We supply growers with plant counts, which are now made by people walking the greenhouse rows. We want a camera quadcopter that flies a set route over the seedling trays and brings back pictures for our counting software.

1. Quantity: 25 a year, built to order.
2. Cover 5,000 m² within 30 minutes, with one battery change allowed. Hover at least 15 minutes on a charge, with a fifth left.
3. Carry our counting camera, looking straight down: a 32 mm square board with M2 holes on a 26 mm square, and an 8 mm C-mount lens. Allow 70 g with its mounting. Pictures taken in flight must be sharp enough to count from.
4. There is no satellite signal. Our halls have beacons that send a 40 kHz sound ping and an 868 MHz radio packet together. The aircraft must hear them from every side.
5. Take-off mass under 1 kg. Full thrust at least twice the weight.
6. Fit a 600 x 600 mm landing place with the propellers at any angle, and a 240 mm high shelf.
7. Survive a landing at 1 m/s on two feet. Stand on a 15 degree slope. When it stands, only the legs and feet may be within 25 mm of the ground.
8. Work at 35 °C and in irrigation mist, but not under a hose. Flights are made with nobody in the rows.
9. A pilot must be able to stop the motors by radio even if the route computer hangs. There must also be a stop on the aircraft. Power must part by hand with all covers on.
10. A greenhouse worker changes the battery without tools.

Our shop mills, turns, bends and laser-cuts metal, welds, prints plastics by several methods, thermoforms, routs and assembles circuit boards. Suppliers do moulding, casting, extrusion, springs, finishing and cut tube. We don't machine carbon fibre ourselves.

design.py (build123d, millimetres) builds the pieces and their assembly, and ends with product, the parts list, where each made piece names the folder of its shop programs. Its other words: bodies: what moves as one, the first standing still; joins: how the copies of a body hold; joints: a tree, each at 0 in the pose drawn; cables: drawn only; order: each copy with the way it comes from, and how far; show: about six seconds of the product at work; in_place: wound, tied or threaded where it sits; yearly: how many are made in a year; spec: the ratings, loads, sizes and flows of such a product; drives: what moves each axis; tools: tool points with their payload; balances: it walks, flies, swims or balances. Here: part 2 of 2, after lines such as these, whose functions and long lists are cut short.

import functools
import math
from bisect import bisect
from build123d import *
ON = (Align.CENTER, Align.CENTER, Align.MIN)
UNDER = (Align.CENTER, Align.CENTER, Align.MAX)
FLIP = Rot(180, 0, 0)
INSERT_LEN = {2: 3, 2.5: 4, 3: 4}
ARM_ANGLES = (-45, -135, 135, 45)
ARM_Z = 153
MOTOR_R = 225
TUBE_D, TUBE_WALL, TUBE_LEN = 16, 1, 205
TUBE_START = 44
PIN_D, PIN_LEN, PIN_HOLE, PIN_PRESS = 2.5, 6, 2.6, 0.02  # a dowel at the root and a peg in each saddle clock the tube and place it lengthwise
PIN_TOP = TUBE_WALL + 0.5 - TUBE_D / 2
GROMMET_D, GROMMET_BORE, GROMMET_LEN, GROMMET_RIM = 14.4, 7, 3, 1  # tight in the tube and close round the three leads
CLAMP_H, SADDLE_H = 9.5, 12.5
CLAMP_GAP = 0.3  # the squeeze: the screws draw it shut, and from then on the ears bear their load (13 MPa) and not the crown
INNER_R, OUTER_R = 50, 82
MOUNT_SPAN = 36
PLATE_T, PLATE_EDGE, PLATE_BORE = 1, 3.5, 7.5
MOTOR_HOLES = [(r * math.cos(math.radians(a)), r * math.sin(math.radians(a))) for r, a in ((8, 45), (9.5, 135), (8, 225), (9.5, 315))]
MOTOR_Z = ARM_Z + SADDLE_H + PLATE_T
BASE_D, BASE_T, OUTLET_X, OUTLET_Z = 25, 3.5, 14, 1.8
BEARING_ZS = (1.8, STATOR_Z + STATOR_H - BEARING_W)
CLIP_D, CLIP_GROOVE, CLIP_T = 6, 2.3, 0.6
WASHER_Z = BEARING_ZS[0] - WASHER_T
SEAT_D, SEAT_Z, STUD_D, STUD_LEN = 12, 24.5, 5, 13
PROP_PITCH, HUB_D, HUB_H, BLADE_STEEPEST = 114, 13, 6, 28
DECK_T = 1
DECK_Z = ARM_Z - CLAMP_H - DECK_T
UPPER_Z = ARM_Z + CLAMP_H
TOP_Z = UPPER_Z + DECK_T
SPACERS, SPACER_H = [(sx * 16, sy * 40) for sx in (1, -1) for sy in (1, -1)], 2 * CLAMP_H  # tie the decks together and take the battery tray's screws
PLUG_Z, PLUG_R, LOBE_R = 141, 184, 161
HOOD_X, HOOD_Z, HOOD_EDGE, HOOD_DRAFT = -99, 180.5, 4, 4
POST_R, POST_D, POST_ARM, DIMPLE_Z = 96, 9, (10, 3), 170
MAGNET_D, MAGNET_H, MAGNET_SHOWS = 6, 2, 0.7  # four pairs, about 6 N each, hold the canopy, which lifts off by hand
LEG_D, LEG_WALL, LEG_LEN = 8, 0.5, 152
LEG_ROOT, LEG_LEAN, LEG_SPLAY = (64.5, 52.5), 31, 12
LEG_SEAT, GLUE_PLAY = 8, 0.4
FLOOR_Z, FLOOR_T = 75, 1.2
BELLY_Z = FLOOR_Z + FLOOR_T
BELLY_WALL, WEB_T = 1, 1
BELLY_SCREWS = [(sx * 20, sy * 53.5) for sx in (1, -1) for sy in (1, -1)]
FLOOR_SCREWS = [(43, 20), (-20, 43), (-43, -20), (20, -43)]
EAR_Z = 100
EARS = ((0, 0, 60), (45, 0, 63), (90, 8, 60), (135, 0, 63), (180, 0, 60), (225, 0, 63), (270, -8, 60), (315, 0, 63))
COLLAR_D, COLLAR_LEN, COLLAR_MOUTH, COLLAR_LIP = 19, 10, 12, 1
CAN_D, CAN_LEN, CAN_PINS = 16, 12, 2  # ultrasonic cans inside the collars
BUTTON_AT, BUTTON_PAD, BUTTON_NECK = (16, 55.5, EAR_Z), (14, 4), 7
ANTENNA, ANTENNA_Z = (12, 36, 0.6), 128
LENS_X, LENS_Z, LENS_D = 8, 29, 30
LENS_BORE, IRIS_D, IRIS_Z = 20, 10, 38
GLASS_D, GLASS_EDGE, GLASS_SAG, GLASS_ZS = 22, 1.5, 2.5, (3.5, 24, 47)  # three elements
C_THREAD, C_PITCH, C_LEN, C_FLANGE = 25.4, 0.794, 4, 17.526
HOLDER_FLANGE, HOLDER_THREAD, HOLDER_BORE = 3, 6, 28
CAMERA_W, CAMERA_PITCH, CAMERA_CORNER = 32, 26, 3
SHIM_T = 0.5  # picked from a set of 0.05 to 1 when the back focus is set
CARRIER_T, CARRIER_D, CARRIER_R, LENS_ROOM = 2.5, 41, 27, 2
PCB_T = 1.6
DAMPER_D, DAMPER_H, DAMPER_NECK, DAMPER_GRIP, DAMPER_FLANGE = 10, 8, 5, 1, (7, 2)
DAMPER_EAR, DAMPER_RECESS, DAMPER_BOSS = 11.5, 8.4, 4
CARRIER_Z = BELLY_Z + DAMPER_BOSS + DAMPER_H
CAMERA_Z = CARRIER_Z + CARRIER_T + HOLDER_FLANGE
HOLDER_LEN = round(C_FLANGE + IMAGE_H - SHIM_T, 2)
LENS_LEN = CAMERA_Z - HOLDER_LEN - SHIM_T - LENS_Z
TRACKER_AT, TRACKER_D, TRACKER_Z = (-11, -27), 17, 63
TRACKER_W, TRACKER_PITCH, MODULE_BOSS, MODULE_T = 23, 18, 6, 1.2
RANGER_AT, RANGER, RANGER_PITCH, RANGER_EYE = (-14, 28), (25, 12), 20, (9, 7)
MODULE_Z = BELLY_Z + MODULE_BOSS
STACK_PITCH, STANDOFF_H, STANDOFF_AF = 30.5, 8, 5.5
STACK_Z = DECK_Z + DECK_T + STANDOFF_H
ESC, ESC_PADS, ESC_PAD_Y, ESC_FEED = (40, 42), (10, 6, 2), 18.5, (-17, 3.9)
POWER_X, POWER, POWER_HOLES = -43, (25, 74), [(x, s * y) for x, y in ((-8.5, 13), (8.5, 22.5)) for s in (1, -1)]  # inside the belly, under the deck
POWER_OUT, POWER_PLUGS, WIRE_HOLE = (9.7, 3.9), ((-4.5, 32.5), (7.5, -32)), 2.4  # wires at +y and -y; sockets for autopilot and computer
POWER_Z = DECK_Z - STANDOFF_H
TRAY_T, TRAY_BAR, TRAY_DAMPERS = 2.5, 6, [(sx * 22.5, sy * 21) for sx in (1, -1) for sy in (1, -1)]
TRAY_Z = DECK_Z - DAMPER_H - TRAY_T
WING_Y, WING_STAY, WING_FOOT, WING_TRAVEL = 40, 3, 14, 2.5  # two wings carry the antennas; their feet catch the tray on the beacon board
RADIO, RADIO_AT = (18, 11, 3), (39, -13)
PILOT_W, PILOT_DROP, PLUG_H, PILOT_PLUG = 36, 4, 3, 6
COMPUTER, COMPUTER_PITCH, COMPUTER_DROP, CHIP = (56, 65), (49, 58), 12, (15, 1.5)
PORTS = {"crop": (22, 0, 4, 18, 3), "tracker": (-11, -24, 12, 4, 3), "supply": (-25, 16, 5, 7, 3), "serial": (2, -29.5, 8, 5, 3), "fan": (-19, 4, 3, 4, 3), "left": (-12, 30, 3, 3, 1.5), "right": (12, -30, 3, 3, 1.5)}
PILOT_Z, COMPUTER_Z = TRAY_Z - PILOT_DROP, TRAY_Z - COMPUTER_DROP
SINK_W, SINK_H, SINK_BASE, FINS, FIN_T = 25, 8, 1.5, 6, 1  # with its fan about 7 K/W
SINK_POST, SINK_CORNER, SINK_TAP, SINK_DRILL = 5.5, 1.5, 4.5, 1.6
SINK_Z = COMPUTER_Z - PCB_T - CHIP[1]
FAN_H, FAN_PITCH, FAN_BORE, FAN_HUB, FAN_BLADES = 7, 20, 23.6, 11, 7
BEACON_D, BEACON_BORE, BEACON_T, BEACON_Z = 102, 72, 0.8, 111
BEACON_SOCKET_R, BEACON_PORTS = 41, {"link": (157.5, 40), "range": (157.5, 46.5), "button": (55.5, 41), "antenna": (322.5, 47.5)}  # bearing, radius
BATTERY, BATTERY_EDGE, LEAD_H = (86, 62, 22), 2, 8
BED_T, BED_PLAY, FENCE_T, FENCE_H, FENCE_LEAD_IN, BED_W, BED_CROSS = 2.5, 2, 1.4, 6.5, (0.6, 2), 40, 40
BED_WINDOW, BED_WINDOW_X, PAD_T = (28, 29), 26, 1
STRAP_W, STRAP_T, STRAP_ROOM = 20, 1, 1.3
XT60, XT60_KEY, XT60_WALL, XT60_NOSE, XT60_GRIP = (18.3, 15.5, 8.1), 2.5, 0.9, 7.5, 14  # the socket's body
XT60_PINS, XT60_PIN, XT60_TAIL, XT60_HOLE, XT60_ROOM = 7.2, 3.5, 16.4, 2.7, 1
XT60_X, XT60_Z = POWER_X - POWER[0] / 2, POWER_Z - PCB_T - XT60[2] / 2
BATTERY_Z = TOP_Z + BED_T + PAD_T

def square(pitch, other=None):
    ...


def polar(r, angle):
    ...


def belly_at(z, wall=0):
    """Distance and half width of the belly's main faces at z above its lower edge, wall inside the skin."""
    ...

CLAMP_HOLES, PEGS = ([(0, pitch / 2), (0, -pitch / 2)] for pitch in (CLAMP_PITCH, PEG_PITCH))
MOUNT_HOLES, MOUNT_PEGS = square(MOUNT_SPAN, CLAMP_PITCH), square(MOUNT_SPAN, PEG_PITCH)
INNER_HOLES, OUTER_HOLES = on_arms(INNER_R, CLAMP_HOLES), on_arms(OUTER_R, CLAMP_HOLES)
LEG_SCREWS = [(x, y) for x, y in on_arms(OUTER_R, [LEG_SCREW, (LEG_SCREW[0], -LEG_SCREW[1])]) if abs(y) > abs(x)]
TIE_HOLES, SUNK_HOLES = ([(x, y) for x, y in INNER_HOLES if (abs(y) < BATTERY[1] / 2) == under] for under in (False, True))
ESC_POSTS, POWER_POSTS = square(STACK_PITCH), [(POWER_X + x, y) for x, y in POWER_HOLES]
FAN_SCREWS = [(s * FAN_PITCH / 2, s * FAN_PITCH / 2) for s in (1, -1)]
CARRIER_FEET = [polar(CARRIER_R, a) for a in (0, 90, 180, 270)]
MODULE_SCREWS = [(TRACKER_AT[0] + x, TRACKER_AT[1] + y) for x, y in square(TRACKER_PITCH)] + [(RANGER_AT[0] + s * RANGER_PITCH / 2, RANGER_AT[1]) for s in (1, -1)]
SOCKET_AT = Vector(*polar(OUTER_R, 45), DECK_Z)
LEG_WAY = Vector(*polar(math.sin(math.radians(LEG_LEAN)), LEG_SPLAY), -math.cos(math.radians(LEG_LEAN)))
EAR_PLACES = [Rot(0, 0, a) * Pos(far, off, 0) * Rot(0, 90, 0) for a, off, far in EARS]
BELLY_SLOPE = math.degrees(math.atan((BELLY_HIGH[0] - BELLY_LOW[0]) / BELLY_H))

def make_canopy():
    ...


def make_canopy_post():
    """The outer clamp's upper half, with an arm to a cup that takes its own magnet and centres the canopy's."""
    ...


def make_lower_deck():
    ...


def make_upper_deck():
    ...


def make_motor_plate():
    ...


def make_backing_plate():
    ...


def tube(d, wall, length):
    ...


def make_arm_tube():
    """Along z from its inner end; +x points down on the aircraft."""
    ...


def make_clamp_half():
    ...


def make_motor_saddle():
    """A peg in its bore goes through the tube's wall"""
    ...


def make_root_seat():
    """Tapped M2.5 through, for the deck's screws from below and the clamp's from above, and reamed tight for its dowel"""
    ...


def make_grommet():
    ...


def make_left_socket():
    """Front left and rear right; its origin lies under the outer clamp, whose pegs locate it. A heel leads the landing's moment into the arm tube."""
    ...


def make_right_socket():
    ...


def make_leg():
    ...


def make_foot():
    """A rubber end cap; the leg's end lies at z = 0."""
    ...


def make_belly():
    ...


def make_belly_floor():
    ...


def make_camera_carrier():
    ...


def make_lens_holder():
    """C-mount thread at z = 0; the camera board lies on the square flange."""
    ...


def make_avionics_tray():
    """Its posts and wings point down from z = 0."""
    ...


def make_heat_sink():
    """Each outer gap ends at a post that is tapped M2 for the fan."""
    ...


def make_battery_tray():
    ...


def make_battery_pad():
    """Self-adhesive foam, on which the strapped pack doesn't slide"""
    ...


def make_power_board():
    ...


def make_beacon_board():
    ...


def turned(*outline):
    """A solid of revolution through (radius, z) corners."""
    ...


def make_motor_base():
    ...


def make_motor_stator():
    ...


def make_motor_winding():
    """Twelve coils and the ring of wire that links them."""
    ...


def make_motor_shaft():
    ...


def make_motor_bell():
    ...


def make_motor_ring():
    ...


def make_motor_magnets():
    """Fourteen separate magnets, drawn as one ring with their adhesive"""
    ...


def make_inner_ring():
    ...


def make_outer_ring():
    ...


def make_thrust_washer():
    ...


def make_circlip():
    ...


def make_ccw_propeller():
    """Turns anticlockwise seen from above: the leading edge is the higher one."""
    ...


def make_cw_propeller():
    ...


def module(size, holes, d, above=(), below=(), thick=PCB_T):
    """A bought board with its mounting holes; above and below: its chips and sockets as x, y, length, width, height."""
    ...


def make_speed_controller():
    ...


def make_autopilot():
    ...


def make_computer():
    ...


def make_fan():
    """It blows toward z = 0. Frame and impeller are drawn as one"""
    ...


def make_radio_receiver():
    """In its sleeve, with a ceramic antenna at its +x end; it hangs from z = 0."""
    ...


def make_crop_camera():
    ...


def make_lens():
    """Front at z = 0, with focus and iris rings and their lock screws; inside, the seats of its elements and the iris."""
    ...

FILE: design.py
def make_lens_glass():
    with BuildPart() as glass:
        with BuildSketch(Plane.XZ):
            with BuildLine():
                Polyline((LENS_BORE / 2, 0), (GLASS_D / 2, 0), (GLASS_D / 2, GLASS_EDGE), (0, GLASS_EDGE), (0, -GLASS_SAG))
                TangentArc((0, -GLASS_SAG), (LENS_BORE / 2, 0), tangent=(1, 0))
            make_face()
        revolve(axis=Axis.Z)
    return glass.part


def make_lens_shim():
    return tube(LENS_D, (LENS_D - C_THREAD) / 2 - 0.1, SHIM_T)


def make_tracking_camera():
    r, nose = TRACKER_D / 2, TRACKER_Z - MODULE_Z
    with BuildPart() as camera:
        add(module((TRACKER_W, TRACKER_W), square(TRACKER_PITCH), 2.4, [(0, -4.5, 12, 4, 2)], thick=MODULE_T))
        add(turned((0, 0), (0, nose + 0.3), (r - 4, nose + 1), (r - 3.5, nose), (r - 1.5, nose), (r, nose + 2), (r, -MODULE_BOSS), (r - 1, -MODULE_BOSS), (r - 1, 0)))
    return camera.part


def make_range_sensor():
    return module(RANGER, [(s * RANGER_PITCH / 2, 0) for s in (1, -1)], 2.4, [(0, 2, 7, 3, 4)], [(0, 0, *RANGER_EYE, MODULE_BOSS)], MODULE_T)


def make_receiver():
    """Its face at z = 0."""
    with BuildPart() as can:
        Cylinder(CAN_D / 2, CAN_LEN, align=UNDER)
        Hole(CAN_D / 2 - 2.5, 0.6)
        with Locations((0, 0, -0.6)):
            Cone(3.5, 1, 0.5, align=ON)
        with Locations((0, 0, -CAN_LEN)):
            Box(3, 7, CAN_PINS, align=UNDER)
    return can.part


def make_antenna():
    with BuildPart() as antenna:
        Box(*ANTENNA, align=ON)
    return antenna.part


def make_button():
    with BuildPart() as button:
        add(turned((0, -14), (4.75, -14), (4.75, -4), (BUTTON_NECK / 2, -4), (BUTTON_NECK / 2, 3), (2, 3), (2, 8), (0, 8)))
        with Locations((0, 0, -14)), GridLocations(4, 0, 2, 1):
            Box(2, 0.6, 5.1, align=UNDER)
    return button.part


def make_button_nut():
    with BuildPart() as nut:
        with BuildSketch():
            RegularPolygon(5, 6, major_radius=False)
            Circle(BUTTON_NECK / 2, mode=Mode.SUBTRACT)
        extrude(amount=2)
    return nut.part


def make_battery():
    with BuildPart() as battery:
        Box(*BATTERY, align=ON)
        fillet(battery.edges(), BATTERY_EDGE)
    return battery.part


def make_strap():
    """Round the battery and the tray's bed; the battery's underside lies at z = 0."""
    height = BATTERY[2] + PAD_T + BED_T - STRAP_ROOM
    with BuildPart() as strap:
        for out, mode in ((STRAP_T, Mode.ADD), (0, Mode.SUBTRACT)):
            with BuildSketch(Plane.YZ) as loop:
                with Locations((0, BATTERY[2] - height / 2)):
                    Rectangle(BATTERY[1] + 2 * out, height + 2 * out)
                fillet(loop.vertices().group_by(Axis.Y)[-1], BATTERY_EDGE + out)
            extrude(amount=STRAP_W / 2, both=True, mode=mode)
    return strap.part


def xt60(wall):
    """The XT60's keyed section across x, wall inside its body."""
    with BuildSketch(Plane.YZ) as section:
        outline = Rectangle(XT60[1] - 2 * wall, XT60[2] - 2 * wall)
        chamfer(outline.vertices().group_by(Axis.X)[-1], XT60_KEY - wall / 2)
    return section.sketch


def make_battery_socket():
    """XT60PW-M: its mouth at x = 0, its tails up through the power board."""
    with BuildPart() as socket:
        extrude(xt60(0), XT60[0], dir=(1, 0, 0))
        extrude(xt60(XT60_WALL), XT60_NOSE + 0.5, dir=(1, 0, 0), mode=Mode.SUBTRACT)
        with GridLocations(0, XT60_PINS, 1, 2):
            with Locations(Pos(1, 0, 0) * Rot(0, 90, 0)):
                Cylinder(XT60_PIN / 2, XT60_NOSE, align=ON)
            with Locations((XT60_TAIL, 0, 0)):
                Cylinder(XT60_HOLE / 2 - 0.1, XT60[2] / 2 + PCB_T + 1, align=ON)
    return socket.part


def make_battery_plug():
    """XT60H-F with its ribbed grip and wire cap; its nose points to +x from x = 0."""
    with BuildPart() as plug:
        extrude(xt60(0), XT60_GRIP, dir=(-1, 0, 0))
        extrude(xt60(XT60_WALL + 0.1), XT60_NOSE, dir=(1, 0, 0))
        with Locations(Rot(0, 90, 0)), GridLocations(0, XT60_PINS, 1, 2):
            Cylinder(XT60_PIN / 2, XT60_NOSE, align=ON, mode=Mode.SUBTRACT)
        with Locations(*[(-XT60_GRIP / 2 - 1, 0, s * XT60[2] / 2) for s in (1, -1)]), GridLocations(2, 0, 4, 1):
            Box(1, XT60_PINS + 1, 0.8, mode=Mode.SUBTRACT)
    return plug.part


# ---------------------------------------------------------------- fasteners

def screw(d, length, head_d, head_h, key, domed):
    with BuildPart() as piece:
        with BuildSketch(Plane.XZ):
            with BuildLine():
                rim = 0.15 * head_h if domed else 0.9 * head_h
                top = (0.42 * head_d / 2 + 0.2, head_h) if domed else (head_d / 2 - 0.1 * head_h, head_h)
                Polyline(top, (0, head_h), (0, -length), (0.38 * d, -length), (d / 2, 0.12 * d - length), (d / 2, 0), (head_d / 2, 0), (head_d / 2, rim))
                RadiusArc((head_d / 2, rim), top, -0.6 * head_d if domed else -0.15 * head_h)
            make_face()
        revolve(axis=Axis.Z)
        with BuildSketch(Plane.XY.offset(head_h)):
            RegularPolygon(key / 2, 6, major_radius=False)
        extrude(amount=-0.6 * head_h, mode=Mode.SUBTRACT)
    return piece.part


def make_button_screw(d, length):
    return screw(d, length, *{2.5: (4.7, 1.4, 1.5), 3: (5.7, 1.65, 2)}[d], True)


def make_flanged_screw(d, length):
    with BuildPart() as piece:
        add(make_button_screw(d, length))
        Cylinder(1.2 * d, 0.2 * d, align=ON)
    return piece.part


def make_cap_screw(d, length):
    return screw(d, length, *{2: (3.8, 2, 1.5), 3: (5.5, 3, 2.5)}[d], False)


def make_tapping_screw():
    with BuildPart() as piece:
        add(turned((0, -6.5), (0.2, -6.5), (1.1, -4.7), (1.1, 0), (2.1, 0), (2.1, 1.1), (1.4, 1.8), (0, 1.8)))
        with Locations((0, 0, 1.8)):
            for angle in (0, 90):
                Box(2.2, 0.5, 1, rotation=(0, 0, angle), align=UNDER, mode=Mode.SUBTRACT)
    return piece.part


def make_lock_nut(d):
    flats, body, height = {2.5: (5, 2, 2.75), 5: (8, 4.7, 6.2)}[d]
    with BuildPart() as nut:
        with BuildSketch():
            RegularPolygon(flats / 2, 6, major_radius=False)
        extrude(amount=body)
        with Locations((0, 0, body)):
            Cone(0.47 * flats, 0.4 * flats, height - body, align=ON)
        Hole(d / 2)
    return nut.part


def make_insert(d):
    return turned((d / 2, 0), (d / 2, -INSERT_LEN[d]), ((d + 1) / 2, -INSERT_LEN[d]), ((d + 1) / 2, 0))


def make_standoff(length):
    with BuildPart() as standoff:
        with BuildSketch():
            RegularPolygon(STANDOFF_AF / 2, 6, major_radius=False)
            Circle(1.5, mode=Mode.SUBTRACT)
        extrude(amount=length)
    return standoff.part


def make_damper():
    """The ball stands from z = 0; each end has a neck and a flange that is pulled through its plate's hole."""
    neck, (flange, flange_h), wall = DAMPER_NECK / 2, DAMPER_FLANGE, 0.7
    tip, shoulder = -DAMPER_GRIP - flange_h, DAMPER_D / 2 - 1
    with BuildPart() as damper:
        with BuildSketch(Plane.XZ):
            with BuildLine():
                Polyline((shoulder - wall, wall), (neck - 1, wall), (neck - 1, tip), (neck - 0.3, tip), (flange / 2, -DAMPER_GRIP - 0.5), (flange / 2, -DAMPER_GRIP), (neck, -DAMPER_GRIP), (neck, 0), (shoulder, 0))
                mirror(about=Plane.XZ.offset(-DAMPER_H / 2))
                for inside in (0, wall):
                    ThreePointArc((shoulder - inside, inside), (DAMPER_D / 2 - inside, DAMPER_H / 2), (shoulder - inside, DAMPER_H - inside))
            make_face()
        revolve(axis=Axis.Z)
    return damper.part


def rod(d, length, edge):
    """A dowel or a disc magnet, its edges broken."""
    with BuildPart() as piece:
        Cylinder(d / 2, length, align=ON)
        chamfer(piece.edges().filter_by(GeomType.CIRCLE), edge)
    return piece.part


def make_dowel():
    return rod(PIN_D, PIN_LEN, PIN_D / 10)


def make_magnet():
    return rod(MAGNET_D, MAGNET_H, 0.15)


# ---------------------------------------------------------------- places

ARMS = [Rot(0, 0, a) * Pos(0, 0, ARM_Z) for a in ARM_ANGLES]
MOTORS = [Rot(0, 0, a) * Pos(MOTOR_R, 0, MOTOR_Z) for a in ARM_ANGLES]
ROTOR_AT = [(*polar(MOTOR_R, a), MOTOR_Z) for a in ARM_ANGLES]
ALONG = Rot(0, 90, 0)
CORNERS = ((1, -1), (-1, -1), (-1, 1), (1, 1))
LEG_WAYS = [(sx * LEG_WAY.X, sy * LEG_WAY.Y, LEG_WAY.Z) for sx, sy in CORNERS]
LEGS = [Plane((sx * LEG_ROOT[0], sy * LEG_ROOT[1], DECK_Z), z_dir=way).location for (sx, sy), way in zip(CORNERS, LEG_WAYS)]
ANTENNAS = [Rot(0, 0, a) * Pos(WING_Y, 0, ANTENNA_Z) * ALONG for a in (90, -90)]
BEACON_ANTENNA = Pos(belly_at(ANTENNA_Z - BELLY_Z, BELLY_WALL)[0], 0, ANTENNA_Z) * Rot(0, BELLY_SLOPE - 90, 0)
FAN_Z = SINK_Z - SINK_H
RECEIVERS = [Pos(0, 0, EAR_Z) * place * Pos(0, 0, -COLLAR_LIP) for place in EAR_PLACES]


def at(points, z, turn=Location()):
    return [Pos(x, y, z) * turn for x, y in points]


if __name__ == "__main__":
    arm_tube, clamp_half, saddle, motor_plate, grommet = make_arm_tube(), make_clamp_half(), make_motor_saddle(), make_motor_plate(), make_grommet()
    base, stator, winding, shaft, bell, ring, magnets = make_motor_base(), make_motor_stator(), make_motor_winding(), make_motor_shaft(), make_motor_bell(), make_motor_ring(), make_motor_magnets()
    inner_ring, outer_ring, washer, circlip, ccw, cw = make_inner_ring(), make_outer_ring(), make_thrust_washer(), make_circlip(), make_ccw_propeller(), make_cw_propeller()
    left_socket, right_socket, leg, foot, post = make_left_socket(), make_right_socket(), make_leg(), make_foot(), make_canopy_post()
    root_seat, dowel, backing_plate, magnet, glass, spacer = make_root_seat(), make_dowel(), make_backing_plate(), make_magnet(), make_lens_glass(), make_standoff(SPACER_H)
    damper, standoff, receiver, antenna, tapping = make_damper(), make_standoff(STANDOFF_H), make_receiver(), make_antenna(), make_tapping_screw()
    m25x30, m25x25, m25x6, m25x5 = (make_button_screw(2.5, length) for length in (30, 25, 6, 5))
    m3x8, m3x5, m3x4 = (make_button_screw(3, length) for length in (8, 5, 4))
    flanged, cap3x6, cap2x10, cap2x8 = make_flanged_screw(2.5, 14), make_cap_screw(3, 6), make_cap_screw(2, 10), make_cap_screw(2, 8)
    nut25, nut5 = make_lock_nut(2.5), make_lock_nut(5)
    insert2, insert25, insert3 = make_insert(2), make_insert(2.5), make_insert(3)
    mounts = [arm * Pos(MOTOR_R + s * MOUNT_SPAN / 2, 0, 0) for arm in ARMS for s in (-1, 1)]
    inner, outer = ([arm * Pos(r, 0, 0) for arm in ARMS] for r in (INNER_R, OUTER_R))
    posts = [polar(POST_R, a) for a in ARM_ANGLES]
    feet = [(LENS_X + x, y) for x, y in CARRIER_FEET]
    camera_holes = [(LENS_X + x, y) for x, y in square(CAMERA_PITCH)]
    assembly = Compound(children=[
        Pos(0, 0, DECK_Z) * make_lower_deck(),  # Lower deck-1
        Pos(0, 0, UPPER_Z) * make_upper_deck(),  # Upper deck-1
        Pos(0, 0, PLUG_Z) * make_canopy(),  # Canopy-1
        *[place * post for place in outer],  # Canopy post
        *[place * magnet for place in at(posts, DIMPLE_Z - 2 * MAGNET_H)],  # Post magnet
        *[place * magnet for place in at(posts, DIMPLE_Z - MAGNET_H)],  # Canopy magnet
        *[arm * Pos(TUBE_START, 0, 0) * ALONG * arm_tube for arm in ARMS],  # Arm tube
        *[arm * end * grommet for arm in ARMS for end in (Pos(TUBE_START, 0, 0) * ALONG * FLIP, Pos(TUBE_START + TUBE_LEN, 0, 0) * ALONG)],  # Grommet
        *[place * FLIP * clamp_half for place in mounts + outer],  # Clamp half
        *[place * clamp_half for place in inner],  # Clamp half
        *[place * FLIP * root_seat for place in inner],  # Root seat
        *[place * Pos(0, 0, PIN_TOP - PIN_LEN) * dowel for place in inner],  # Root dowel
        *[place * saddle for place in mounts],  # Motor saddle
        *[place * flanged for place in at(SUNK_HOLES, UPPER_Z)],  # Inner clamp screw
        *[place * flanged for place in at(TIE_HOLES, TOP_Z)],  # Deck screw
        *[place * m25x5 for place in at(INNER_HOLES, DECK_Z, FLIP)],  # Seat screw
        *[place * m25x25 for place in at(OUTER_HOLES, TOP_Z)],  # Outer clamp screw
        *[motor * Pos(0, 0, -PLATE_T) * motor_plate for motor in MOTORS],  # Motor plate
        *[arm * Pos(MOTOR_R, 0, -CLAMP_H - PLATE_T) * backing_plate for arm in ARMS],  # Backing plate
        *[motor * place * m25x30 for motor in MOTORS for place in at(MOUNT_HOLES, 0)],  # Mount screw
        *[motor * place * nut25 for motor in MOTORS for place in at(MOUNT_HOLES, ARM_Z - CLAMP_H - PLATE_T - MOTOR_Z, FLIP)],  # Mount nut
        *[motor * place * m3x4 for motor in MOTORS for place in at(MOTOR_HOLES, -PLATE_T, FLIP)],  # Motor screw
        *[motor * base for motor in MOTORS],  # Motor base
        *[motor * stator for motor in MOTORS],  # Motor stator
        *[motor * winding for motor in MOTORS],  # Motor winding
        *[motor * Pos(0, 0, z) * outer_ring for motor in MOTORS for z in BEARING_ZS],  # Bearing outer ring
        *[motor * Pos(0, 0, z) * inner_ring for motor in MOTORS for z in BEARING_ZS],  # Bearing inner ring
        *[motor * shaft for motor in MOTORS],  # Motor shaft
        *[motor * bell for motor in MOTORS],  # Motor bell
        *[motor * ring for motor in MOTORS],  # Motor flux ring
        *[motor * magnets for motor in MOTORS],  # Motor magnets
        *[motor * Pos(0, 0, WASHER_Z) * washer for motor in MOTORS],  # Motor thrust washer
        *[motor * Pos(0, 0, WASHER_Z - CLIP_T) * circlip for motor in MOTORS],  # Motor circlip
        *[Pos(place) * Pos(0, 0, SEAT_Z) * ccw for place in ROTOR_AT[0::2]],  # CCW propeller
        *[Pos(place) * Pos(0, 0, SEAT_Z) * cw for place in ROTOR_AT[1::2]],  # CW propeller
        *[motor * Pos(0, 0, SEAT_Z + HUB_H) * nut5 for motor in MOTORS],  # Propeller nut
        *[Rot(0, 0, a) * Pos(SOCKET_AT.X, -SOCKET_AT.Y, DECK_Z) * right_socket for a in (0, 180)],  # Right leg socket
        *[Rot(0, 0, a) * Pos(SOCKET_AT) * left_socket for a in (180, 0)],  # Left leg socket
        *[place * insert25 for place in at(OUTER_HOLES, DECK_Z)],  # Socket insert
        *[place * tapping for place in at(LEG_SCREWS, DECK_Z + DECK_T)],  # Leg screw
        *[place * Pos(0, 0, LEG_SEAT) * leg for place in LEGS],  # Leg
        *[place * Pos(0, 0, LEG_SEAT + LEG_LEN) * foot for place in LEGS],  # Foot
        *[place * standoff for place in at(ESC_POSTS, DECK_Z + DECK_T) + at(POWER_POSTS, POWER_Z)],  # Standoff
        *[place * m3x5 for place in at(ESC_POSTS, DECK_Z, FLIP) + at(POWER_POSTS, DECK_Z + DECK_T) + at(ESC_POSTS, STACK_Z + PCB_T) + at(POWER_POSTS, POWER_Z - PCB_T, FLIP)],  # Standoff screw
        Pos(0, 0, STACK_Z) * make_speed_controller(),  # Speed controller-1
        Pos(POWER_X, 0, POWER_Z) * FLIP * make_power_board(),  # Power board-1
        Pos(XT60_X, 0, XT60_Z) * make_battery_socket(),  # Battery socket-1
        *[place * damper for place in at(TRAY_DAMPERS, TRAY_Z + TRAY_T) + at(feet, BELLY_Z + DAMPER_BOSS)],  # Damper
        *[place * spacer for place in at(SPACERS, DECK_Z + DECK_T)],  # Deck spacer
        *[place * m3x5 for place in at(SPACERS, DECK_Z, FLIP)],  # Spacer screw
        Pos(0, 0, TRAY_Z) * make_avionics_tray(),  # Avionics tray-1
        *[place * insert3 for place in at(square(STACK_PITCH), PILOT_Z, FLIP)],  # Autopilot insert
        Pos(0, 0, PILOT_Z) * FLIP * make_autopilot(),  # Autopilot-1
        *[place * m3x5 for place in at(square(STACK_PITCH), PILOT_Z - PCB_T, FLIP)],  # Autopilot screw
        Pos(*RADIO_AT, TRAY_Z) * make_radio_receiver(),  # Radio receiver-1
        *[place * antenna for place in ANTENNAS],  # Antenna
        *[place * insert25 for place in at(square(*COMPUTER_PITCH), COMPUTER_Z, FLIP)],  # Computer insert
        Pos(0, 0, COMPUTER_Z) * FLIP * make_computer(),  # Vision computer-1
        *[place * m25x6 for place in at(square(*COMPUTER_PITCH), COMPUTER_Z - PCB_T, FLIP)],  # Computer screw
        Pos(0, 0, SINK_Z) * Rot(0, 0, 90) * FLIP * make_heat_sink(),  # Heat sink-1
        Pos(0, 0, FAN_Z) * FLIP * make_fan(),  # Fan-1
        *[place * cap2x10 for place in at(FAN_SCREWS, FAN_Z - FAN_H, FLIP)],  # Fan screw
        Pos(0, 0, BELLY_Z) * make_belly(),  # Belly-1
        *[place * insert3 for place in at(BELLY_SCREWS, DECK_Z) + at(FLOOR_SCREWS, BELLY_Z, FLIP)],  # Belly insert
        *[place * m3x5 for place in at(BELLY_SCREWS, DECK_Z + DECK_T)],  # Belly screw
        *[place * cap3x6 for place in at(FLOOR_SCREWS, FLOOR_Z, FLIP)],  # Floor screw
        *[place * receiver for place in RECEIVERS],  # Beacon receiver
        *[place * insert25 for place in at(FLOOR_SCREWS, BEACON_Z)],  # Beacon insert
        Pos(0, 0, BEACON_Z + BEACON_T) * FLIP * make_beacon_board(),  # Beacon board-1
        *[place * m25x5 for place in at(FLOOR_SCREWS, BEACON_Z + BEACON_T)],  # Beacon screw
        BEACON_ANTENNA * antenna,  # Beacon antenna-1
        Pos(BUTTON_AT) * Rot(-90, 0, 0) * make_button(),  # Safety button-1
        Pos(BUTTON_AT) * Rot(-90, 0, 0) * make_button_nut(),  # Button nut-1
        Pos(0, 0, FLOOR_Z) * make_belly_floor(),  # Belly floor-1
        Pos(*TRACKER_AT, MODULE_Z) * make_tracking_camera(),  # Tracking camera-1
        Pos(*RANGER_AT, MODULE_Z) * make_range_sensor(),  # Range sensor-1
        *[place * tapping for place in at(MODULE_SCREWS, MODULE_Z + MODULE_T)],  # Module screw
        Pos(LENS_X, 0, CARRIER_Z) * make_camera_carrier(),  # Camera carrier-1
        *[place * insert2 for place in at(camera_holes, CARRIER_Z + CARRIER_T)],  # Carrier insert
        Pos(LENS_X, 0, CAMERA_Z - HOLDER_LEN) * make_lens_holder(),  # Lens holder-1
        Pos(LENS_X, 0, CAMERA_Z) * make_crop_camera(),  # Crop camera-1
        *[place * cap2x8 for place in at(camera_holes, CAMERA_Z + PCB_T)],  # Camera screw
        Pos(LENS_X, 0, LENS_Z + LENS_LEN) * make_lens_shim(),  # Lens shim-1
        Pos(LENS_X, 0, LENS_Z) * make_lens(),  # Lens-1
        *[Pos(LENS_X, 0, LENS_Z + z) * glass for z in GLASS_ZS],  # Lens glass
        Pos(0, 0, TOP_Z) * make_battery_tray(),  # Battery tray-1
        *[place * m3x8 for place in at(SPACERS, TOP_Z + BED_T)],  # Tray screw
        Pos(0, 0, TOP_Z + BED_T) * make_battery_pad(),  # Battery pad-1
        Pos(0, 0, BATTERY_Z) * make_battery(),  # Battery-1
        Pos(0, 0, BATTERY_Z) * make_strap(),  # Battery strap-1
        Pos(XT60_X, 0, XT60_Z) * make_battery_plug(),  # Battery plug-1
    ])


def copies(name, first, last):
    return [f"{name}-{k}" for k in range(first, last + 1)]


def made(folder, material, finish):
    return {"folder": folder, "material": material, "finish": finish}


def bought(name, finish, material, grams, **more):
    return {"bought": name, "finish": finish, "material": material, "grams": grams, **more}


def standard(name, finish="blackened steel"):
    return {"bought": name, "finish": finish}


def thread(male, d, pitch, start, end):
    return {"male": male, "d": d, "pitch": pitch, "from": list(start), "to": list(end)}


def special_screw(name, finish, material, d, length, grams):
    return bought(f"{name} M{d:g} x {length}", finish, material, grams, threads=[thread(True, d, {2.5: 0.45, 3: 0.5}[d], (0, 0, 0), (0, 0, -length))])


def light_screw(length, grams, head="button head"):
    return special_screw(f"aluminium {head} screw", "black anodised aluminium", "aluminium", 3, length, grams)


def light_spacer(length, grams):
    return bought(f"aluminium hexagon spacer M3 x {length:g}, tapped through", "black anodised aluminium", "aluminium", grams, threads=[thread(False, 3, 0.5, (0, 0, 0), (0, 0, length))])


def put(names, way=None, travel=20):
    step = {"put": [names] if isinstance(names, str) else names}
    return step | {"from": list(way), "travel": travel} if way else step


def lead(d, colour, *corners):
    """A cable on the frame along straight runs, with a bend of just over three diameters at each corner."""
    corners = [Vector(c) for c in corners]
    ways = [(b - a).normalized() for a, b in zip(corners, corners[1:])]
    points = [(corners[0], ways[0])]
    for corner, before, after in zip(corners[1:], ways, ways[1:]):
        cut = 3.05 * d * math.tan(math.radians(before.get_angle(after) / 2))
        points += [(corner - before * cut, before), (corner + after * cut, after)]
    points.append((corners[-1], ways[-1]))
    points = [p for k, p in enumerate(points) if k == 0 or (p[0] - points[k - 1][0]).length > 0.3]
    return {"d": d, "finish": f"{colour} rubber", "through": [["frame", [round(v, 2) for v in p], [round(v, 3) for v in way]] for p, way in points]}


def phase_leads():
    """Three from each motor: over the plate's end, back through the tube, and onto the speed controller's pads."""
    d, turn, z = 1.8, TUBE_START + TUBE_LEN + GROMMET_RIM + 7, STACK_Z + PCB_T + 1.2
    for sx, sy in CORNERS:
        for k, pad in enumerate(ESC_PADS):
            across, lane = 2 * (k - 1), 25 + 2 * k
            on_arm = lambda r, height: (sx * (r - across) / math.sqrt(2), sy * (r + across) / math.sqrt(2), height)
            yield lead(d, "black", on_arm(MOTOR_R + OUTLET_X, MOTOR_Z + OUTLET_Z), on_arm(turn, MOTOR_Z + OUTLET_Z), on_arm(turn, z), on_arm(lane * math.sqrt(2) - across, z), (sx * pad, sy * lane, z), (sx * pad, sy * ESC_PAD_Y, z))


def supply_leads():
    """The pack's own lead, 110 long, loops out under the hood to its plug; two more go from the power board up to the speed controller."""
    d, loop_x, out_x = 3.3, HOOD_X + 7, POWER_X + POWER_OUT[0]
    z, feed_z = BATTERY_Z + LEAD_H, STACK_Z + PCB_T + 0.3 + d / 2
    for side, colour in ((-1, "red"), (1, "black")):
        y = side * XT60_PINS / 2
        yield lead(d, "black", (-BATTERY[0] / 2, y, z), (loop_x, y, z), (loop_x, y, XT60_Z), (XT60_X - XT60_GRIP, y, XT60_Z))
        yield lead(d, colour, (out_x, side * POWER_OUT[1], POWER_Z), (out_x, side * POWER_OUT[1], feed_z), (ESC_FEED[0], side * ESC_FEED[1], feed_z))


def port(name, way=(0, 0, 0)):
    """The middle of one of the computer's sockets, or of its face toward way."""
    x, y, *size = PORTS[name]
    return tuple(middle + w * s / 2 for middle, w, s in zip((x, y, COMPUTER_Z - PCB_T - size[2] / 2), way, size))


def beacon_port(name, z=BEACON_Z):
    return *polar(*BEACON_PORTS[name][::-1]), z

def pilot_leads():
    """Plugged while the autopilot hangs open under the deck, before the computer covers it."""
    z, edge, esc = PILOT_Z - PCB_T - PLUG_H / 2, PILOT_W / 2, STACK_Z + PCB_T + PLUG_H / 2
    supply, radio, serial = (POWER_X + POWER_PLUGS[0][0], -POWER_PLUGS[0][1]), (RADIO_AT[1] + 2, TRAY_Z - RADIO[2] / 2), port("serial", (0, -1, 0))
    yield lead(2, "white", (ESC[0] / 2 - 0.25, 0, esc), (30, 0, esc), (30, PILOT_PLUG, z), (edge, PILOT_PLUG, z))
    yield lead(1, "white", (RADIO_AT[0] - RADIO[0] / 2, *radio), (26, *radio), (23, -PILOT_PLUG, z), (edge, -PILOT_PLUG, z))
    yield lead(1.6, "red", (*supply, POWER_Z - PCB_T), (*supply, 121.5), (-36, -PILOT_PLUG, 121.5), (-25, -PILOT_PLUG, z), (-edge, -PILOT_PLUG, z))
    yield lead(1.2, "white", (serial[0], -edge, z), (serial[0], -36.5, z), (serial[0], -36.5, serial[2]), serial)
    # the one lead between deck and belly hangs through the beacon ring, and is plugged into it from below
    for d, colour, aside in ((0.8, "red", 1.2), (0.8, "black", 0.3), (1.4, "white", -1)):
        y, end = PILOT_PLUG + aside, tuple(Vector(BEACON_PORTS["link"][1], aside).rotate(Axis.Z, BEACON_PORTS["link"][0]))[:2]
        yield lead(d, colour, (-edge, y, z), (-32, y, z), (-32, y, 96 + aside), (*end, 96 + aside), (*end, BEACON_Z))


def computer_leads():
    """Plugged from below, before the belly goes on."""
    x, y, supply, fan = POWER_X + POWER_PLUGS[1][0], -POWER_PLUGS[1][1], port("supply", (-1, 0, 0)), port("fan", DOWN)
    yield lead(1.6, "red", (x, y, POWER_Z - PCB_T), (x, y, supply[2]), (x, *supply[1:]), supply)
    yield lead(1, "red", (-SINK_W / 2, fan[1], FAN_Z - FAN_H / 2), (*fan[:2], FAN_Z - FAN_H / 2), fan)
    for side, name in ((1, "left"), (-1, "right")):
        end, y = port(name, (0, side, 0)), side * (WING_Y + ANTENNA[2])
        yield lead(1.1, "grey", (end[0], y, ANTENNA_Z - ANTENNA[0] / 2), (end[0], y, end[2]), end)


def belly_leads():
    """These stay in the belly, and are plugged into the beacon board on the bench."""
    x, y, z = BUTTON_AT
    yield lead(1, "white", (x, y - 19.1, z), (x, 32, z), beacon_port("button", z), beacon_port("button"))
    rise, end = polar(BEACON_D / 2 + 4.5, BEACON_PORTS["antenna"][0]), (BEACON_ANTENNA * Pos(0, -ANTENNA[1] / 2, 1)).position
    yield lead(1.1, "grey", beacon_port("antenna", BEACON_Z - 0.6), (*rise, BEACON_Z - 0.6), (*rise, end.Z), end - Vector(0, 8), end)
    for (angle, off, _), place in zip(EARS, RECEIVERS):
        aside = [Vector(BEACON_SOCKET_R, off, EAR_Z).rotate(Axis.Z, angle)] if off else []
        yield lead(1, "black", (place * Pos(0, 0, -CAN_LEN - CAN_PINS)).position, *aside, *[(*polar(BEACON_SOCKET_R, angle), z) for z in (EAR_Z, BEACON_Z)])


def floor_leads():
    """About 100 long and laid in folds, so that they are plugged with the floor lowered. At their full width both ribbons keep 6 clear of the beacon ring."""
    x, y, z = RANGER_AT[0], RANGER_AT[1] + 2, 103
    yield lead(1.2, "white", (x, y, MODULE_Z + MODULE_T + 4), (x, y, z), (4, y, z), (4, 21, z), (-30, 21, z), beacon_port("range", z), beacon_port("range"))
    fold, near, far, z, end = 2.5, 16, 37, CAMERA_Z + PCB_T + 1, port("crop", DOWN)
    turns = ((LENS_X + CAMERA_W / 2 - 0.5, 0), (far, 0), (far, 1), (near, 1), (near, 2), (far, 2), (far, 3), (end[0], 3))
    yield lead(0.3, "white", *[(x, 0, z + k * fold) for x, k in turns], end)
    near, far, z, start, end = -19, -34, 93, TRACKER_AT[1] - 4.5, port("tracker", DOWN)
    turns = ((start, 0), (near, 0), (near, 1), (far, 1), (far, 2), (near, 2), (near, 3), (far, 3), (far, 4), (end[1], 4))
    yield lead(0.3, "white", (end[0], start, MODULE_Z + MODULE_T + 2), *[(end[0], y, z + k * fold) for y, k in turns], end)


UP, DOWN = (0, 0, 1), (0, 0, -1)
MOTOR = "brushless outrunner motor 2208, 900 rpm/V, 14.8 V, 130 W peak"
SHEET = "aluminium 7075-T6"
CARBON, NYLON, ANODISED = "#17181a plastic", "#1b1b1e plastic", "black anodised aluminium"
ROTORS = ("front right", "rear right", "rear left", "front left")
PROPELLERS = ("CCW propeller-1", "CW propeller-1", "CCW propeller-2", "CW propeller-2")
SOCKETS = ("Right leg socket-1", "Left leg socket-1", "Right leg socket-2", "Left leg socket-2")
TURNING = ("Motor shaft", "Motor bell", "Motor flux ring", "Motor magnets", "Motor thrust washer", "Motor circlip")
STANDING = ("Motor base", "Motor stator", "Motor winding")


def of_arm(name, k, count):
    return copies(name, count * (k - 1) + 1, count * k)


def rotor_parts(k):
    return [f"{name}-{k}" for name in TURNING] + of_arm("Bearing inner ring", k, 2)


def arm_steps(k):
    out = (*polar(1, ARM_ANGLES[k - 1]), 0)
    return {"group": f"arm {k}", "steps": [
        put(f"Motor plate-{k}"),
        put([f"{name}-{k}" for name in STANDING] + of_arm("Bearing outer ring", k, 2) + rotor_parts(k), UP),
        put(of_arm("Motor screw", k, 4), DOWN),
        put(of_arm("Motor saddle", k, 2), DOWN),
        put(f"Arm tube-{k}", DOWN),
        put(of_arm("Clamp half", k, 2), DOWN),
        put(f"Backing plate-{k}", DOWN),
        put(of_arm("Mount screw", k, 4), UP, 40),
        put(of_arm("Mount nut", k, 4), DOWN),
        put(f"Grommet-{2 * k - 1}", [-v for v in out]),
        put(f"Grommet-{2 * k}", out)]}


def leg_steps(k):
    return {"group": f"leg {k}", "steps": [put(SOCKETS[k - 1]), put(of_arm("Socket insert", k, 2), UP), put(f"Leg-{k}", LEG_WAYS[k - 1], 30), put(f"Foot-{k}", LEG_WAYS[k - 1])]}


FOUR = range(1, 5)
product = {
    "name": "Greenhouse seedling-counting quadcopter",
    "yearly": 25,
    "balances": True,
    "pieces": {
        "Canopy": made("canopy", "ABS", "#ee7425 plastic"),
        "Canopy post": made("canopy_post", "PA12", NYLON),
        "Lower deck": made("lower_deck", SHEET, ANODISED),
        "Upper deck": made("upper_deck", SHEET, ANODISED),
        "Motor plate": made("motor_plate", SHEET, ANODISED),
        "Backing plate": made("backing_plate", SHEET, ANODISED),
        "Clamp half": made("clamp_half", "PA12", NYLON),
        "Motor saddle": made("motor_saddle", "PA12", NYLON),
        "Root seat": made("root_seat", "aluminium 6061-T6", ANODISED) | {"threads": [thread(False, 2.5, 0.45, (x, y, CLAMP_GAP / 2), (x, y, CLAMP_H)) for x, y in CLAMP_HOLES]},
        "Left leg socket": made("left_socket", "PA12", NYLON),
        "Right leg socket": made("right_socket", "PA12", NYLON),
        "Belly": made("belly", "PA12", NYLON),
        "Belly floor": made("belly_floor", "PA12", NYLON),
        "Camera carrier": made("camera_carrier", "PA12", NYLON),
        "Avionics tray": made("avionics_tray", "PA12", NYLON),
        "Battery tray": made("battery_tray", "PA12", NYLON),
        "Lens holder": made("lens_holder", "aluminium 6061-T6", ANODISED) | {"threads": [thread(False, C_THREAD, C_PITCH, (0, 0, 0), (0, 0, HOLDER_THREAD))]},
        "Battery pad": made("battery_pad", "foam", "black rubber"),
        "Heat sink": made("heat_sink", "aluminium 6061-T6", ANODISED) | {"threads": [thread(False, 2, 0.4, (x, y, SINK_H), (x, y, SINK_H - SINK_TAP)) for x, y in FAN_SCREWS]},
        "Power board": made("power_board", "FR4", "black plastic"),
        "Beacon board": made("beacon_board", "FR4", "green plastic"),
        "Arm tube": bought(f"roll-wrapped carbon-fibre tube {TUBE_D} x {TUBE_D - 2 * TUBE_WALL}, {TUBE_LEN} long", CARBON, "carbon fibre", 15),
        "Leg": bought(f"roll-wrapped carbon-fibre tube {LEG_D} x {LEG_D - 2 * LEG_WALL:g}, {LEG_LEN} long", CARBON, "carbon fibre", 2.8),
        "Motor base": bought(MOTOR, "aluminium", "aluminium", 4, threads=[thread(False, 3, 0.5, (x, y, 0), (x, y, BASE_T)) for x, y in MOTOR_HOLES]),
        "Motor stator": bought(MOTOR, "steel", "electrical steel", 10.5),
        "Motor winding": bought(MOTOR, "copper", "copper", 6),
        "Motor shaft": bought(MOTOR, "stainless steel", "stainless steel", 5, threads=[thread(True, STUD_D, 0.8, (0, 0, SEAT_Z + 4), (0, 0, SEAT_Z + STUD_LEN))]),
        "Motor bell": bought(MOTOR, "black paint", "aluminium", 3),
        "Motor flux ring": bought(MOTOR, "black paint", "steel", 7),
        "Motor magnets": bought(MOTOR, "nickel", "neodymium", 4),
        "Motor thrust washer": bought(MOTOR, "brass", "brass", 0.02),
        "Motor circlip": bought(MOTOR, "blackened steel", "spring steel", 0.1),
        "Bearing outer ring": bought(MOTOR, "steel", "bearing steel", 0.25),  # 683ZZ without its balls and shields
        "Bearing inner ring": bought(MOTOR, "steel", "bearing steel", 0.1),
        "CCW propeller": bought("propeller 8 x 4.5 inch, anticlockwise, 5 mm bore", "#222326 plastic", "PA6-GF30", 6),
        "CW propeller": bought("propeller 8 x 4.5 inch, clockwise, 5 mm bore", "#222326 plastic", "PA6-GF30", 6),
        "Grommet": bought("rubber cable bush for 14 mm bore, 7 mm hole", "black rubber", "rubber", 0.6),
        "Foot": bought("round rubber end cap for 8 mm tube", "black rubber", "rubber", 0.4),
        "Damper": bought("hollow silicone gimbal damper ball 10 x 8, 0.8 N/mm, for 5 mm holes", "black rubber", "silicone", 0.4),
        "Standoff": light_spacer(STANDOFF_H, 0.4),
        "Deck spacer": light_spacer(SPACER_H, 1),
        "Speed controller": bought("four-channel brushless speed controller, 14.8 V, 4 x 30 A", "#20262b plastic", "FR4", 12),
        "Autopilot": bought("autopilot board with inertial sensors, 5 V 1 W, with a 5 V 0.5 A output", "#1d2f55 plastic", "FR4", 8),
        "Radio receiver": bought("radio-control receiver 2.4 GHz with ceramic antenna, 5 V 0.3 W", "black plastic", "FR4", 1),
        "Vision computer": bought("vision computer board with storage and wireless LAN, 5 V 4 W, with a 3.3 V 0.5 A output", "green plastic", "FR4", 22),
        "Fan": bought("axial fan 25 x 25 x 7, 5 V 0.5 W, 4 m3/h", "black plastic", "PBT-GF30", 4.5),
        "Crop camera": bought("board camera 12 MP, 3.3 V 0.6 W", "green plastic", "FR4", 5),
        "Lens": bought("C-mount lens 8 mm", "#1e2020 paint", "aluminium", 37.5, threads=[thread(True, C_THREAD, C_PITCH, (0, 0, LENS_LEN), (0, 0, LENS_LEN + C_LEN))]),
        "Lens glass": bought("C-mount lens 8 mm", "clear", "glass", 2.5),
        "Lens shim": bought(f"C-mount spacer ring {SHIM_T}", "brass", "brass", 0.8),
        "Tracking camera": bought("global-shutter tracking camera module with M12 lens, 3.3 V 0.3 W", "black plastic", "FR4", 7),
        "Range sensor": bought("time-of-flight range sensor module, 5 V 0.1 W", "black plastic", "FR4", 1.5),
        "Beacon receiver": bought("ultrasonic receiver 40 kHz, 16 mm", "#303032 paint", "aluminium", 1.5),
        "Antenna": bought("self-adhesive flexible antenna 2.4 and 5 GHz", "black plastic", "PET", 0.4),
        "Beacon antenna": bought("self-adhesive flexible antenna 868 MHz", "black plastic", "PET", 0.4),
        "Safety button": bought("miniature panel push button M7, 5 V 0.1 A", "black plastic", "PA6", 2, threads=[thread(True, BUTTON_NECK, 0.75, (0, 0, -BUTTON_PAD[1]), (0, 0, 3))]),
        "Button nut": bought("panel nut M7 x 0.75", "nickel", "brass", 0.6, threads=[thread(False, BUTTON_NECK, 0.75, (0, 0, 0), (0, 0, 2))]),
        "Battery": bought("lithium-polymer battery 4S 14.8 V 3000 mAh 25C with balancing, protection and thermistor", "#2d4f8e plastic", "lithium polymer", 243),
        "Battery strap": bought("hook-and-loop strap 20 x 250", "black fabric", "fabric", 3, flexible=True),
        "Battery socket": bought("XT60PW-M board connector, 60 A", "black plastic", "gold-plated brass in PA6", 4),
        "Battery plug": bought("XT60H-F cable connector, 60 A", "black plastic", "gold-plated brass in PA6", 3.5),
        **{name: standard("MAGNET 6x2", "nickel") for name in ("Post magnet", "Canopy magnet")},
        "Root dowel": standard("ISO2338 2.5x6", "stainless steel"),
        **{name: special_screw("black-coated titanium button head screw", "#2c2c2e paint", "titanium", 2.5, length, grams) for name, length, grams in (("Mount screw", 30, 0.72), ("Outer clamp screw", 25, 0.61))},
        **{name: special_screw("flanged button head screw", "stainless steel", "stainless steel", 2.5, 14, 0.65) for name in ("Deck screw", "Inner clamp screw")},
        "Computer screw": standard("ISO7380 M2.5x6", "stainless steel"),
        **{name: standard("ISO7380 M2.5x5", "stainless steel") for name in ("Seat screw", "Beacon screw")},
        "Motor screw": standard("ISO7380 M3x4"),
        **{name: light_screw(5, 0.17) for name in ("Standoff screw", "Spacer screw", "Autopilot screw", "Belly screw")},
        "Tray screw": light_screw(8, 0.23),
        "Floor screw": light_screw(6, 0.28, "socket cap"),
        "Fan screw": standard("ISO4762 M2x10", "stainless steel"),
        "Camera screw": standard("ISO4762 M2x8"),
        **{name: standard("TAPPING 2.2x6.5", "stainless steel") for name in ("Module screw", "Leg screw")},
        "Mount nut": standard("ISO10511 M2.5"),
        "Propeller nut": bought("aluminium propeller lock nut M5", "aluminium", "aluminium", 0.5, threads=[thread(False, STUD_D, 0.8, (0, 0, 0), (0, 0, 6.2))]),
        "Carrier insert": standard("INSERT M2x3", "brass"),
        **{name: standard("INSERT M2.5x4", "brass") for name in ("Socket insert", "Computer insert", "Beacon insert")},
        **{name: standard("INSERT M3x4", "brass") for name in ("Autopilot insert", "Belly insert")},
    },
    "bodies": {"frame": ["Lower deck-1"], **{f"{name} rotor": rotor_parts(k) + [PROPELLERS[k - 1], f"Propeller nut-{k}"] for k, name in enumerate(ROTORS, 1)}},
    # Screws without a lock nut are set with thread locker
    "joins": [
        *[[half, f"Arm tube-{k}", "clamp"] for k in FOUR for half in of_arm("Motor saddle", k, 2) + of_arm("Clamp half", k, 2) + [f"Clamp half-{k + n}" for n in (8, 12)] + [f"Canopy post-{k}", f"Root seat-{k}"]],
        *[[f"Root dowel-{k}", f"Root seat-{k}", "press"] for k in FOUR],
        *[[f"{a}-{k}", b.format(k), how] for k in FOUR for a, b, how in (("Post magnet", "Canopy post-{}", "glue"), ("Canopy magnet", "Canopy-1", "glue"), ("Canopy magnet", "Post magnet-{}", "magnet"))],
        *[[f"Damper-{k + n}", piece, "snap"] for k in FOUR for n, piece in ((0, "Lower deck-1"), (0, "Avionics tray-1"), (4, "Belly floor-1"), (4, "Camera carrier-1"))],
        *[[grommet, f"Arm tube-{k}", "press"] for k in FOUR for grommet in of_arm("Grommet", k, 2)],
        *[[f"Leg-{k}", SOCKETS[k - 1], "glue"] for k in FOUR],
        *[[f"Foot-{k}", f"Leg-{k}", "press"] for k in FOUR],
        *[[insert, SOCKETS[k - 1], "press"] for k in FOUR for insert in of_arm("Socket insert", k, 2)],
        *[[f"{name} insert-{k}", piece, "press"] for k in FOUR for name, piece in (("Autopilot", "Avionics tray-1"), ("Computer", "Avionics tray-1"), ("Beacon", "Belly-1"), ("Carrier", "Camera carrier-1"))],
        *[[insert, "Belly-1", "press"] for insert in copies("Belly insert", 1, 8)],
        *[[piece, "Belly-1", "glue"] for piece in copies("Beacon receiver", 1, 8) + ["Beacon antenna-1"]],
        *[[piece, "Avionics tray-1", "glue"] for piece in copies("Antenna", 1, 2) + ["Radio receiver-1"]],
        ["Battery pad-1", "Battery tray-1", "glue"],
        ["Heat sink-1", "Vision computer-1", "glue"],
        ["Battery strap-1", "Battery-1", "tie"],
        ["Battery strap-1", "Battery tray-1", "tie"],
        ["Battery socket-1", "Power board-1", "solder"],
        ["Battery plug-1", "Battery socket-1", "press"],
    ],
    "joints": [{"name": name, "type": "hinge", "on": "frame", "moves": f"{name} rotor", "at": list(place), "axis": [0, 0, 1]} for name, place in zip(ROTORS, ROTOR_AT)],
    # direct drives: 0.0106 N m per ampere, 8.5 A at the peak of 9,500 rpm; in hover 0.035 N m and 30 W each, cooled by the propellers' wash
    "drives": [{"joint": name, "by": [f"Motor stator-{k}", f"Motor magnets-{k}"], "rated": 0.06, "peak": 0.09, "speed": 57000, "brake": False} for k, name in enumerate(ROTORS, 1)],
    "tools": [{"on": "Lens-1", "at": [LENS_X, 0, LENS_Z], "payload_kg": 0.07}],
    # Rails
    #   14.8 V: battery, whose own protection is this rail's cut-out, 14 AWG leads, XT60 plug (the hard disconnect, outside the belly's rear wall), power board with its shunt, speed controller; 8.5 A in hover, 35 A peak
    #   5 V, 2 A: the power board's fused converter; one lead to the autopilot (with the current and voltage signals), which feeds radio receiver and beacon board, and one to the vision computer, which feeds the fan; 1.5 A in all
    #   3.3 V, 0.5 A: the vision computer's regulator, to both cameras. The beacon board has a regulator of its own
    # Motors 1 to 4: channels 1 to 4 of the speed controller, three 20 AWG leads each through the arm; no brakes or encoders (back EMF)
    # Speed controller: four throttle signals from the autopilot; it stops the motors when they cease
    # Autopilot setting: the throttle signals stay cut from power-up until the pilot frees them by radio, and are cut again after landing
    # Radio receiver: straight to the autopilot, so that the pilot's kill switch and sticks work whatever the vision computer does; with the signal lost, it lands
    # Beacon receivers 1 to 8, range sensor, safety button, beacon antenna: J1 to J8, J11, J10 and J12 of the beacon board
    # Beacon board J9 to the autopilot: its serial port (arrival times), I2C (range sensor) and safety input (the button, which cuts all four throttle signals)
    # Autopilot to vision computer: serial lead. Crop camera and tracking camera: the computer's two camera sockets, by ribbon. Antennas: its two coaxial sockets
    # A lead of several cores is drawn as one strand, without its plug housings
    "cables": [*phase_leads(), *supply_leads(), *pilot_leads(), *computer_leads(), *belly_leads(), *floor_leads()],
    "order": [
        *[arm_steps(k) for k in FOUR],
        *[leg_steps(k) for k in FOUR],
        *[{"group": f"seat {k}", "steps": [put(f"Root seat-{k}"), put(f"Root dowel-{k}", DOWN)]} for k in FOUR],
        *[{"group": f"post {k}", "steps": [put(f"Canopy post-{k}"), put(f"Post magnet-{k}", UP)]} for k in FOUR],
        {"group": "canopy", "steps": [put("Canopy-1"), put(copies("Canopy magnet", 1, 4), DOWN, 35)]},
        {"group": "power", "steps": [put("Power board-1"), put("Battery socket-1", DOWN)]},
        {"group": "avionics", "steps": [
            put("Avionics tray-1"), put(copies("Autopilot insert", 1, 4) + copies("Computer insert", 1, 4), DOWN),
            put("Autopilot-1", DOWN), put(copies("Autopilot screw", 1, 4), DOWN),
            put("Radio receiver-1", DOWN), put("Antenna-1", (0, 1, 0), 10), put("Antenna-2", (0, -1, 0), 10)]},
        {"group": "computer", "steps": [put("Vision computer-1"), put("Heat sink-1", DOWN), put("Fan-1", DOWN), put(copies("Fan screw", 1, 2), DOWN)]},
        {"group": "belly", "steps": [
            put("Belly-1"), put(copies("Belly insert", 1, 4), UP), put(copies("Belly insert", 5, 8), DOWN), put(copies("Beacon insert", 1, 4), UP, 40),
            *[put(f"Beacon receiver-{k}", (*polar(-1, angle), 0), 15) for k, (angle, _, _) in enumerate(EARS, 1)],
            put("Safety button-1", (0, -1, 0), 15), put("Button nut-1", (0, 1, 0)),
            put("Beacon board-1", UP, 40), put(copies("Beacon screw", 1, 4), UP, 40),
            put("Beacon antenna-1", (-1, 0, 0), 10)]},
        {"group": "camera", "steps": [put("Camera carrier-1"), put(copies("Carrier insert", 1, 4), UP), put("Lens holder-1", UP, 25), put("Crop camera-1", UP), put(copies("Camera screw", 1, 4), UP)]},
        {"group": "floor", "steps": [
            put("Belly floor-1"), put(["Tracking camera-1", "Range sensor-1"], UP, 30), put(copies("Module screw", 1, 6), UP),
            put(copies("Damper", 5, 8), UP), put("@camera", UP, 25)]},
        put("Lower deck-1"),
        put(copies("Standoff", 1, 4) + copies("Deck spacer", 1, 4), UP), put(copies("Standoff screw", 1, 4) + copies("Spacer screw", 1, 4), DOWN),
        put(copies("Standoff", 5, 8), DOWN), put(copies("Standoff screw", 5, 8), UP),
        put(copies("Damper", 1, 4), DOWN),
        *[put(f"@seat {k}", UP) for k in FOUR], put(copies("Seat screw", 1, 8), DOWN),
        put("Speed controller-1", UP), put(copies("Standoff screw", 9, 12), UP),
        put("@power", DOWN), put(copies("Standoff screw", 13, 16), DOWN),
        put(copies("Clamp half", 9, 12), UP),
        # each leg, then each arm, is fast before the next comes; the motors' leads are soldered while the deck lies open
        *[step for k in FOUR for step in (put(f"@leg {k}", DOWN), put(f"Leg screw-{k}", UP))],
        *[step for k in FOUR for step in (put(f"@arm {k}", UP, 30), put(f"Clamp half-{k + 12}", UP), put(f"Inner clamp screw-{k}", UP))],
        *[put(f"@post {k}", UP) for k in FOUR],
        put("Upper deck-1", UP, 30), put(copies("Deck screw", 1, 4) + copies("Outer clamp screw", 1, 8), UP, 40),
        put("Battery tray-1", UP, 30), put(copies("Tray screw", 1, 4), UP), put("Battery pad-1", UP),
        # the autopilot's five leads are plugged here, and the computer's next
        put("@avionics", DOWN, 30),
        put("@computer", DOWN, 30), put(copies("Computer screw", 1, 4), DOWN),
        put("@belly", DOWN, 145), put(copies("Belly screw", 1, 4), UP, 40),
        # the beacon board's lead and the floor's three are plugged here, through the open bottom
        put("@floor", DOWN, 80), put(copies("Floor screw", 1, 4), DOWN),
        put("Lens shim-1", DOWN), put(["Lens-1", *copies("Lens glass", 1, 3)], DOWN),
        put(list(PROPELLERS), UP), put(copies("Propeller nut", 1, 4), UP),
        put("Battery-1", UP, 30),
        {"put": ["Battery strap-1"], "in_place": "threaded"},
        put("@canopy", UP, 70),
        # the aircraft is dead until this, the last step
        put("Battery plug-1", (-1, 0, 0), 15),
    ],
    "show": [{"move": dict(zip(ROTORS, angles)), "seconds": seconds, "steady": True} for seconds, angles in (
        (1, (360, -360, 360, -360)), (1.5, (1800, -1800, 1800, -1800)), (1.5, (3060, -3420, 3420, -3060)), (1.5, (4680, -4680, 5040, -4320)), (1, (5040, -5040, 5400, -4680)))],
    "spec": {"grams": 984, "size": [521, None, 211], "volts": 14.8, "watts": 127, "run_hours": 0.27,
             "loads": [{"on": "Motor base-1", "newtons": 5.6, "way": list(UP)}, {"on": "Foot-1", "newtons": 60, "way": list(UP)}, {"on": "Battery socket-1", "newtons": 45, "way": [-1, 0, 0]}]},
}
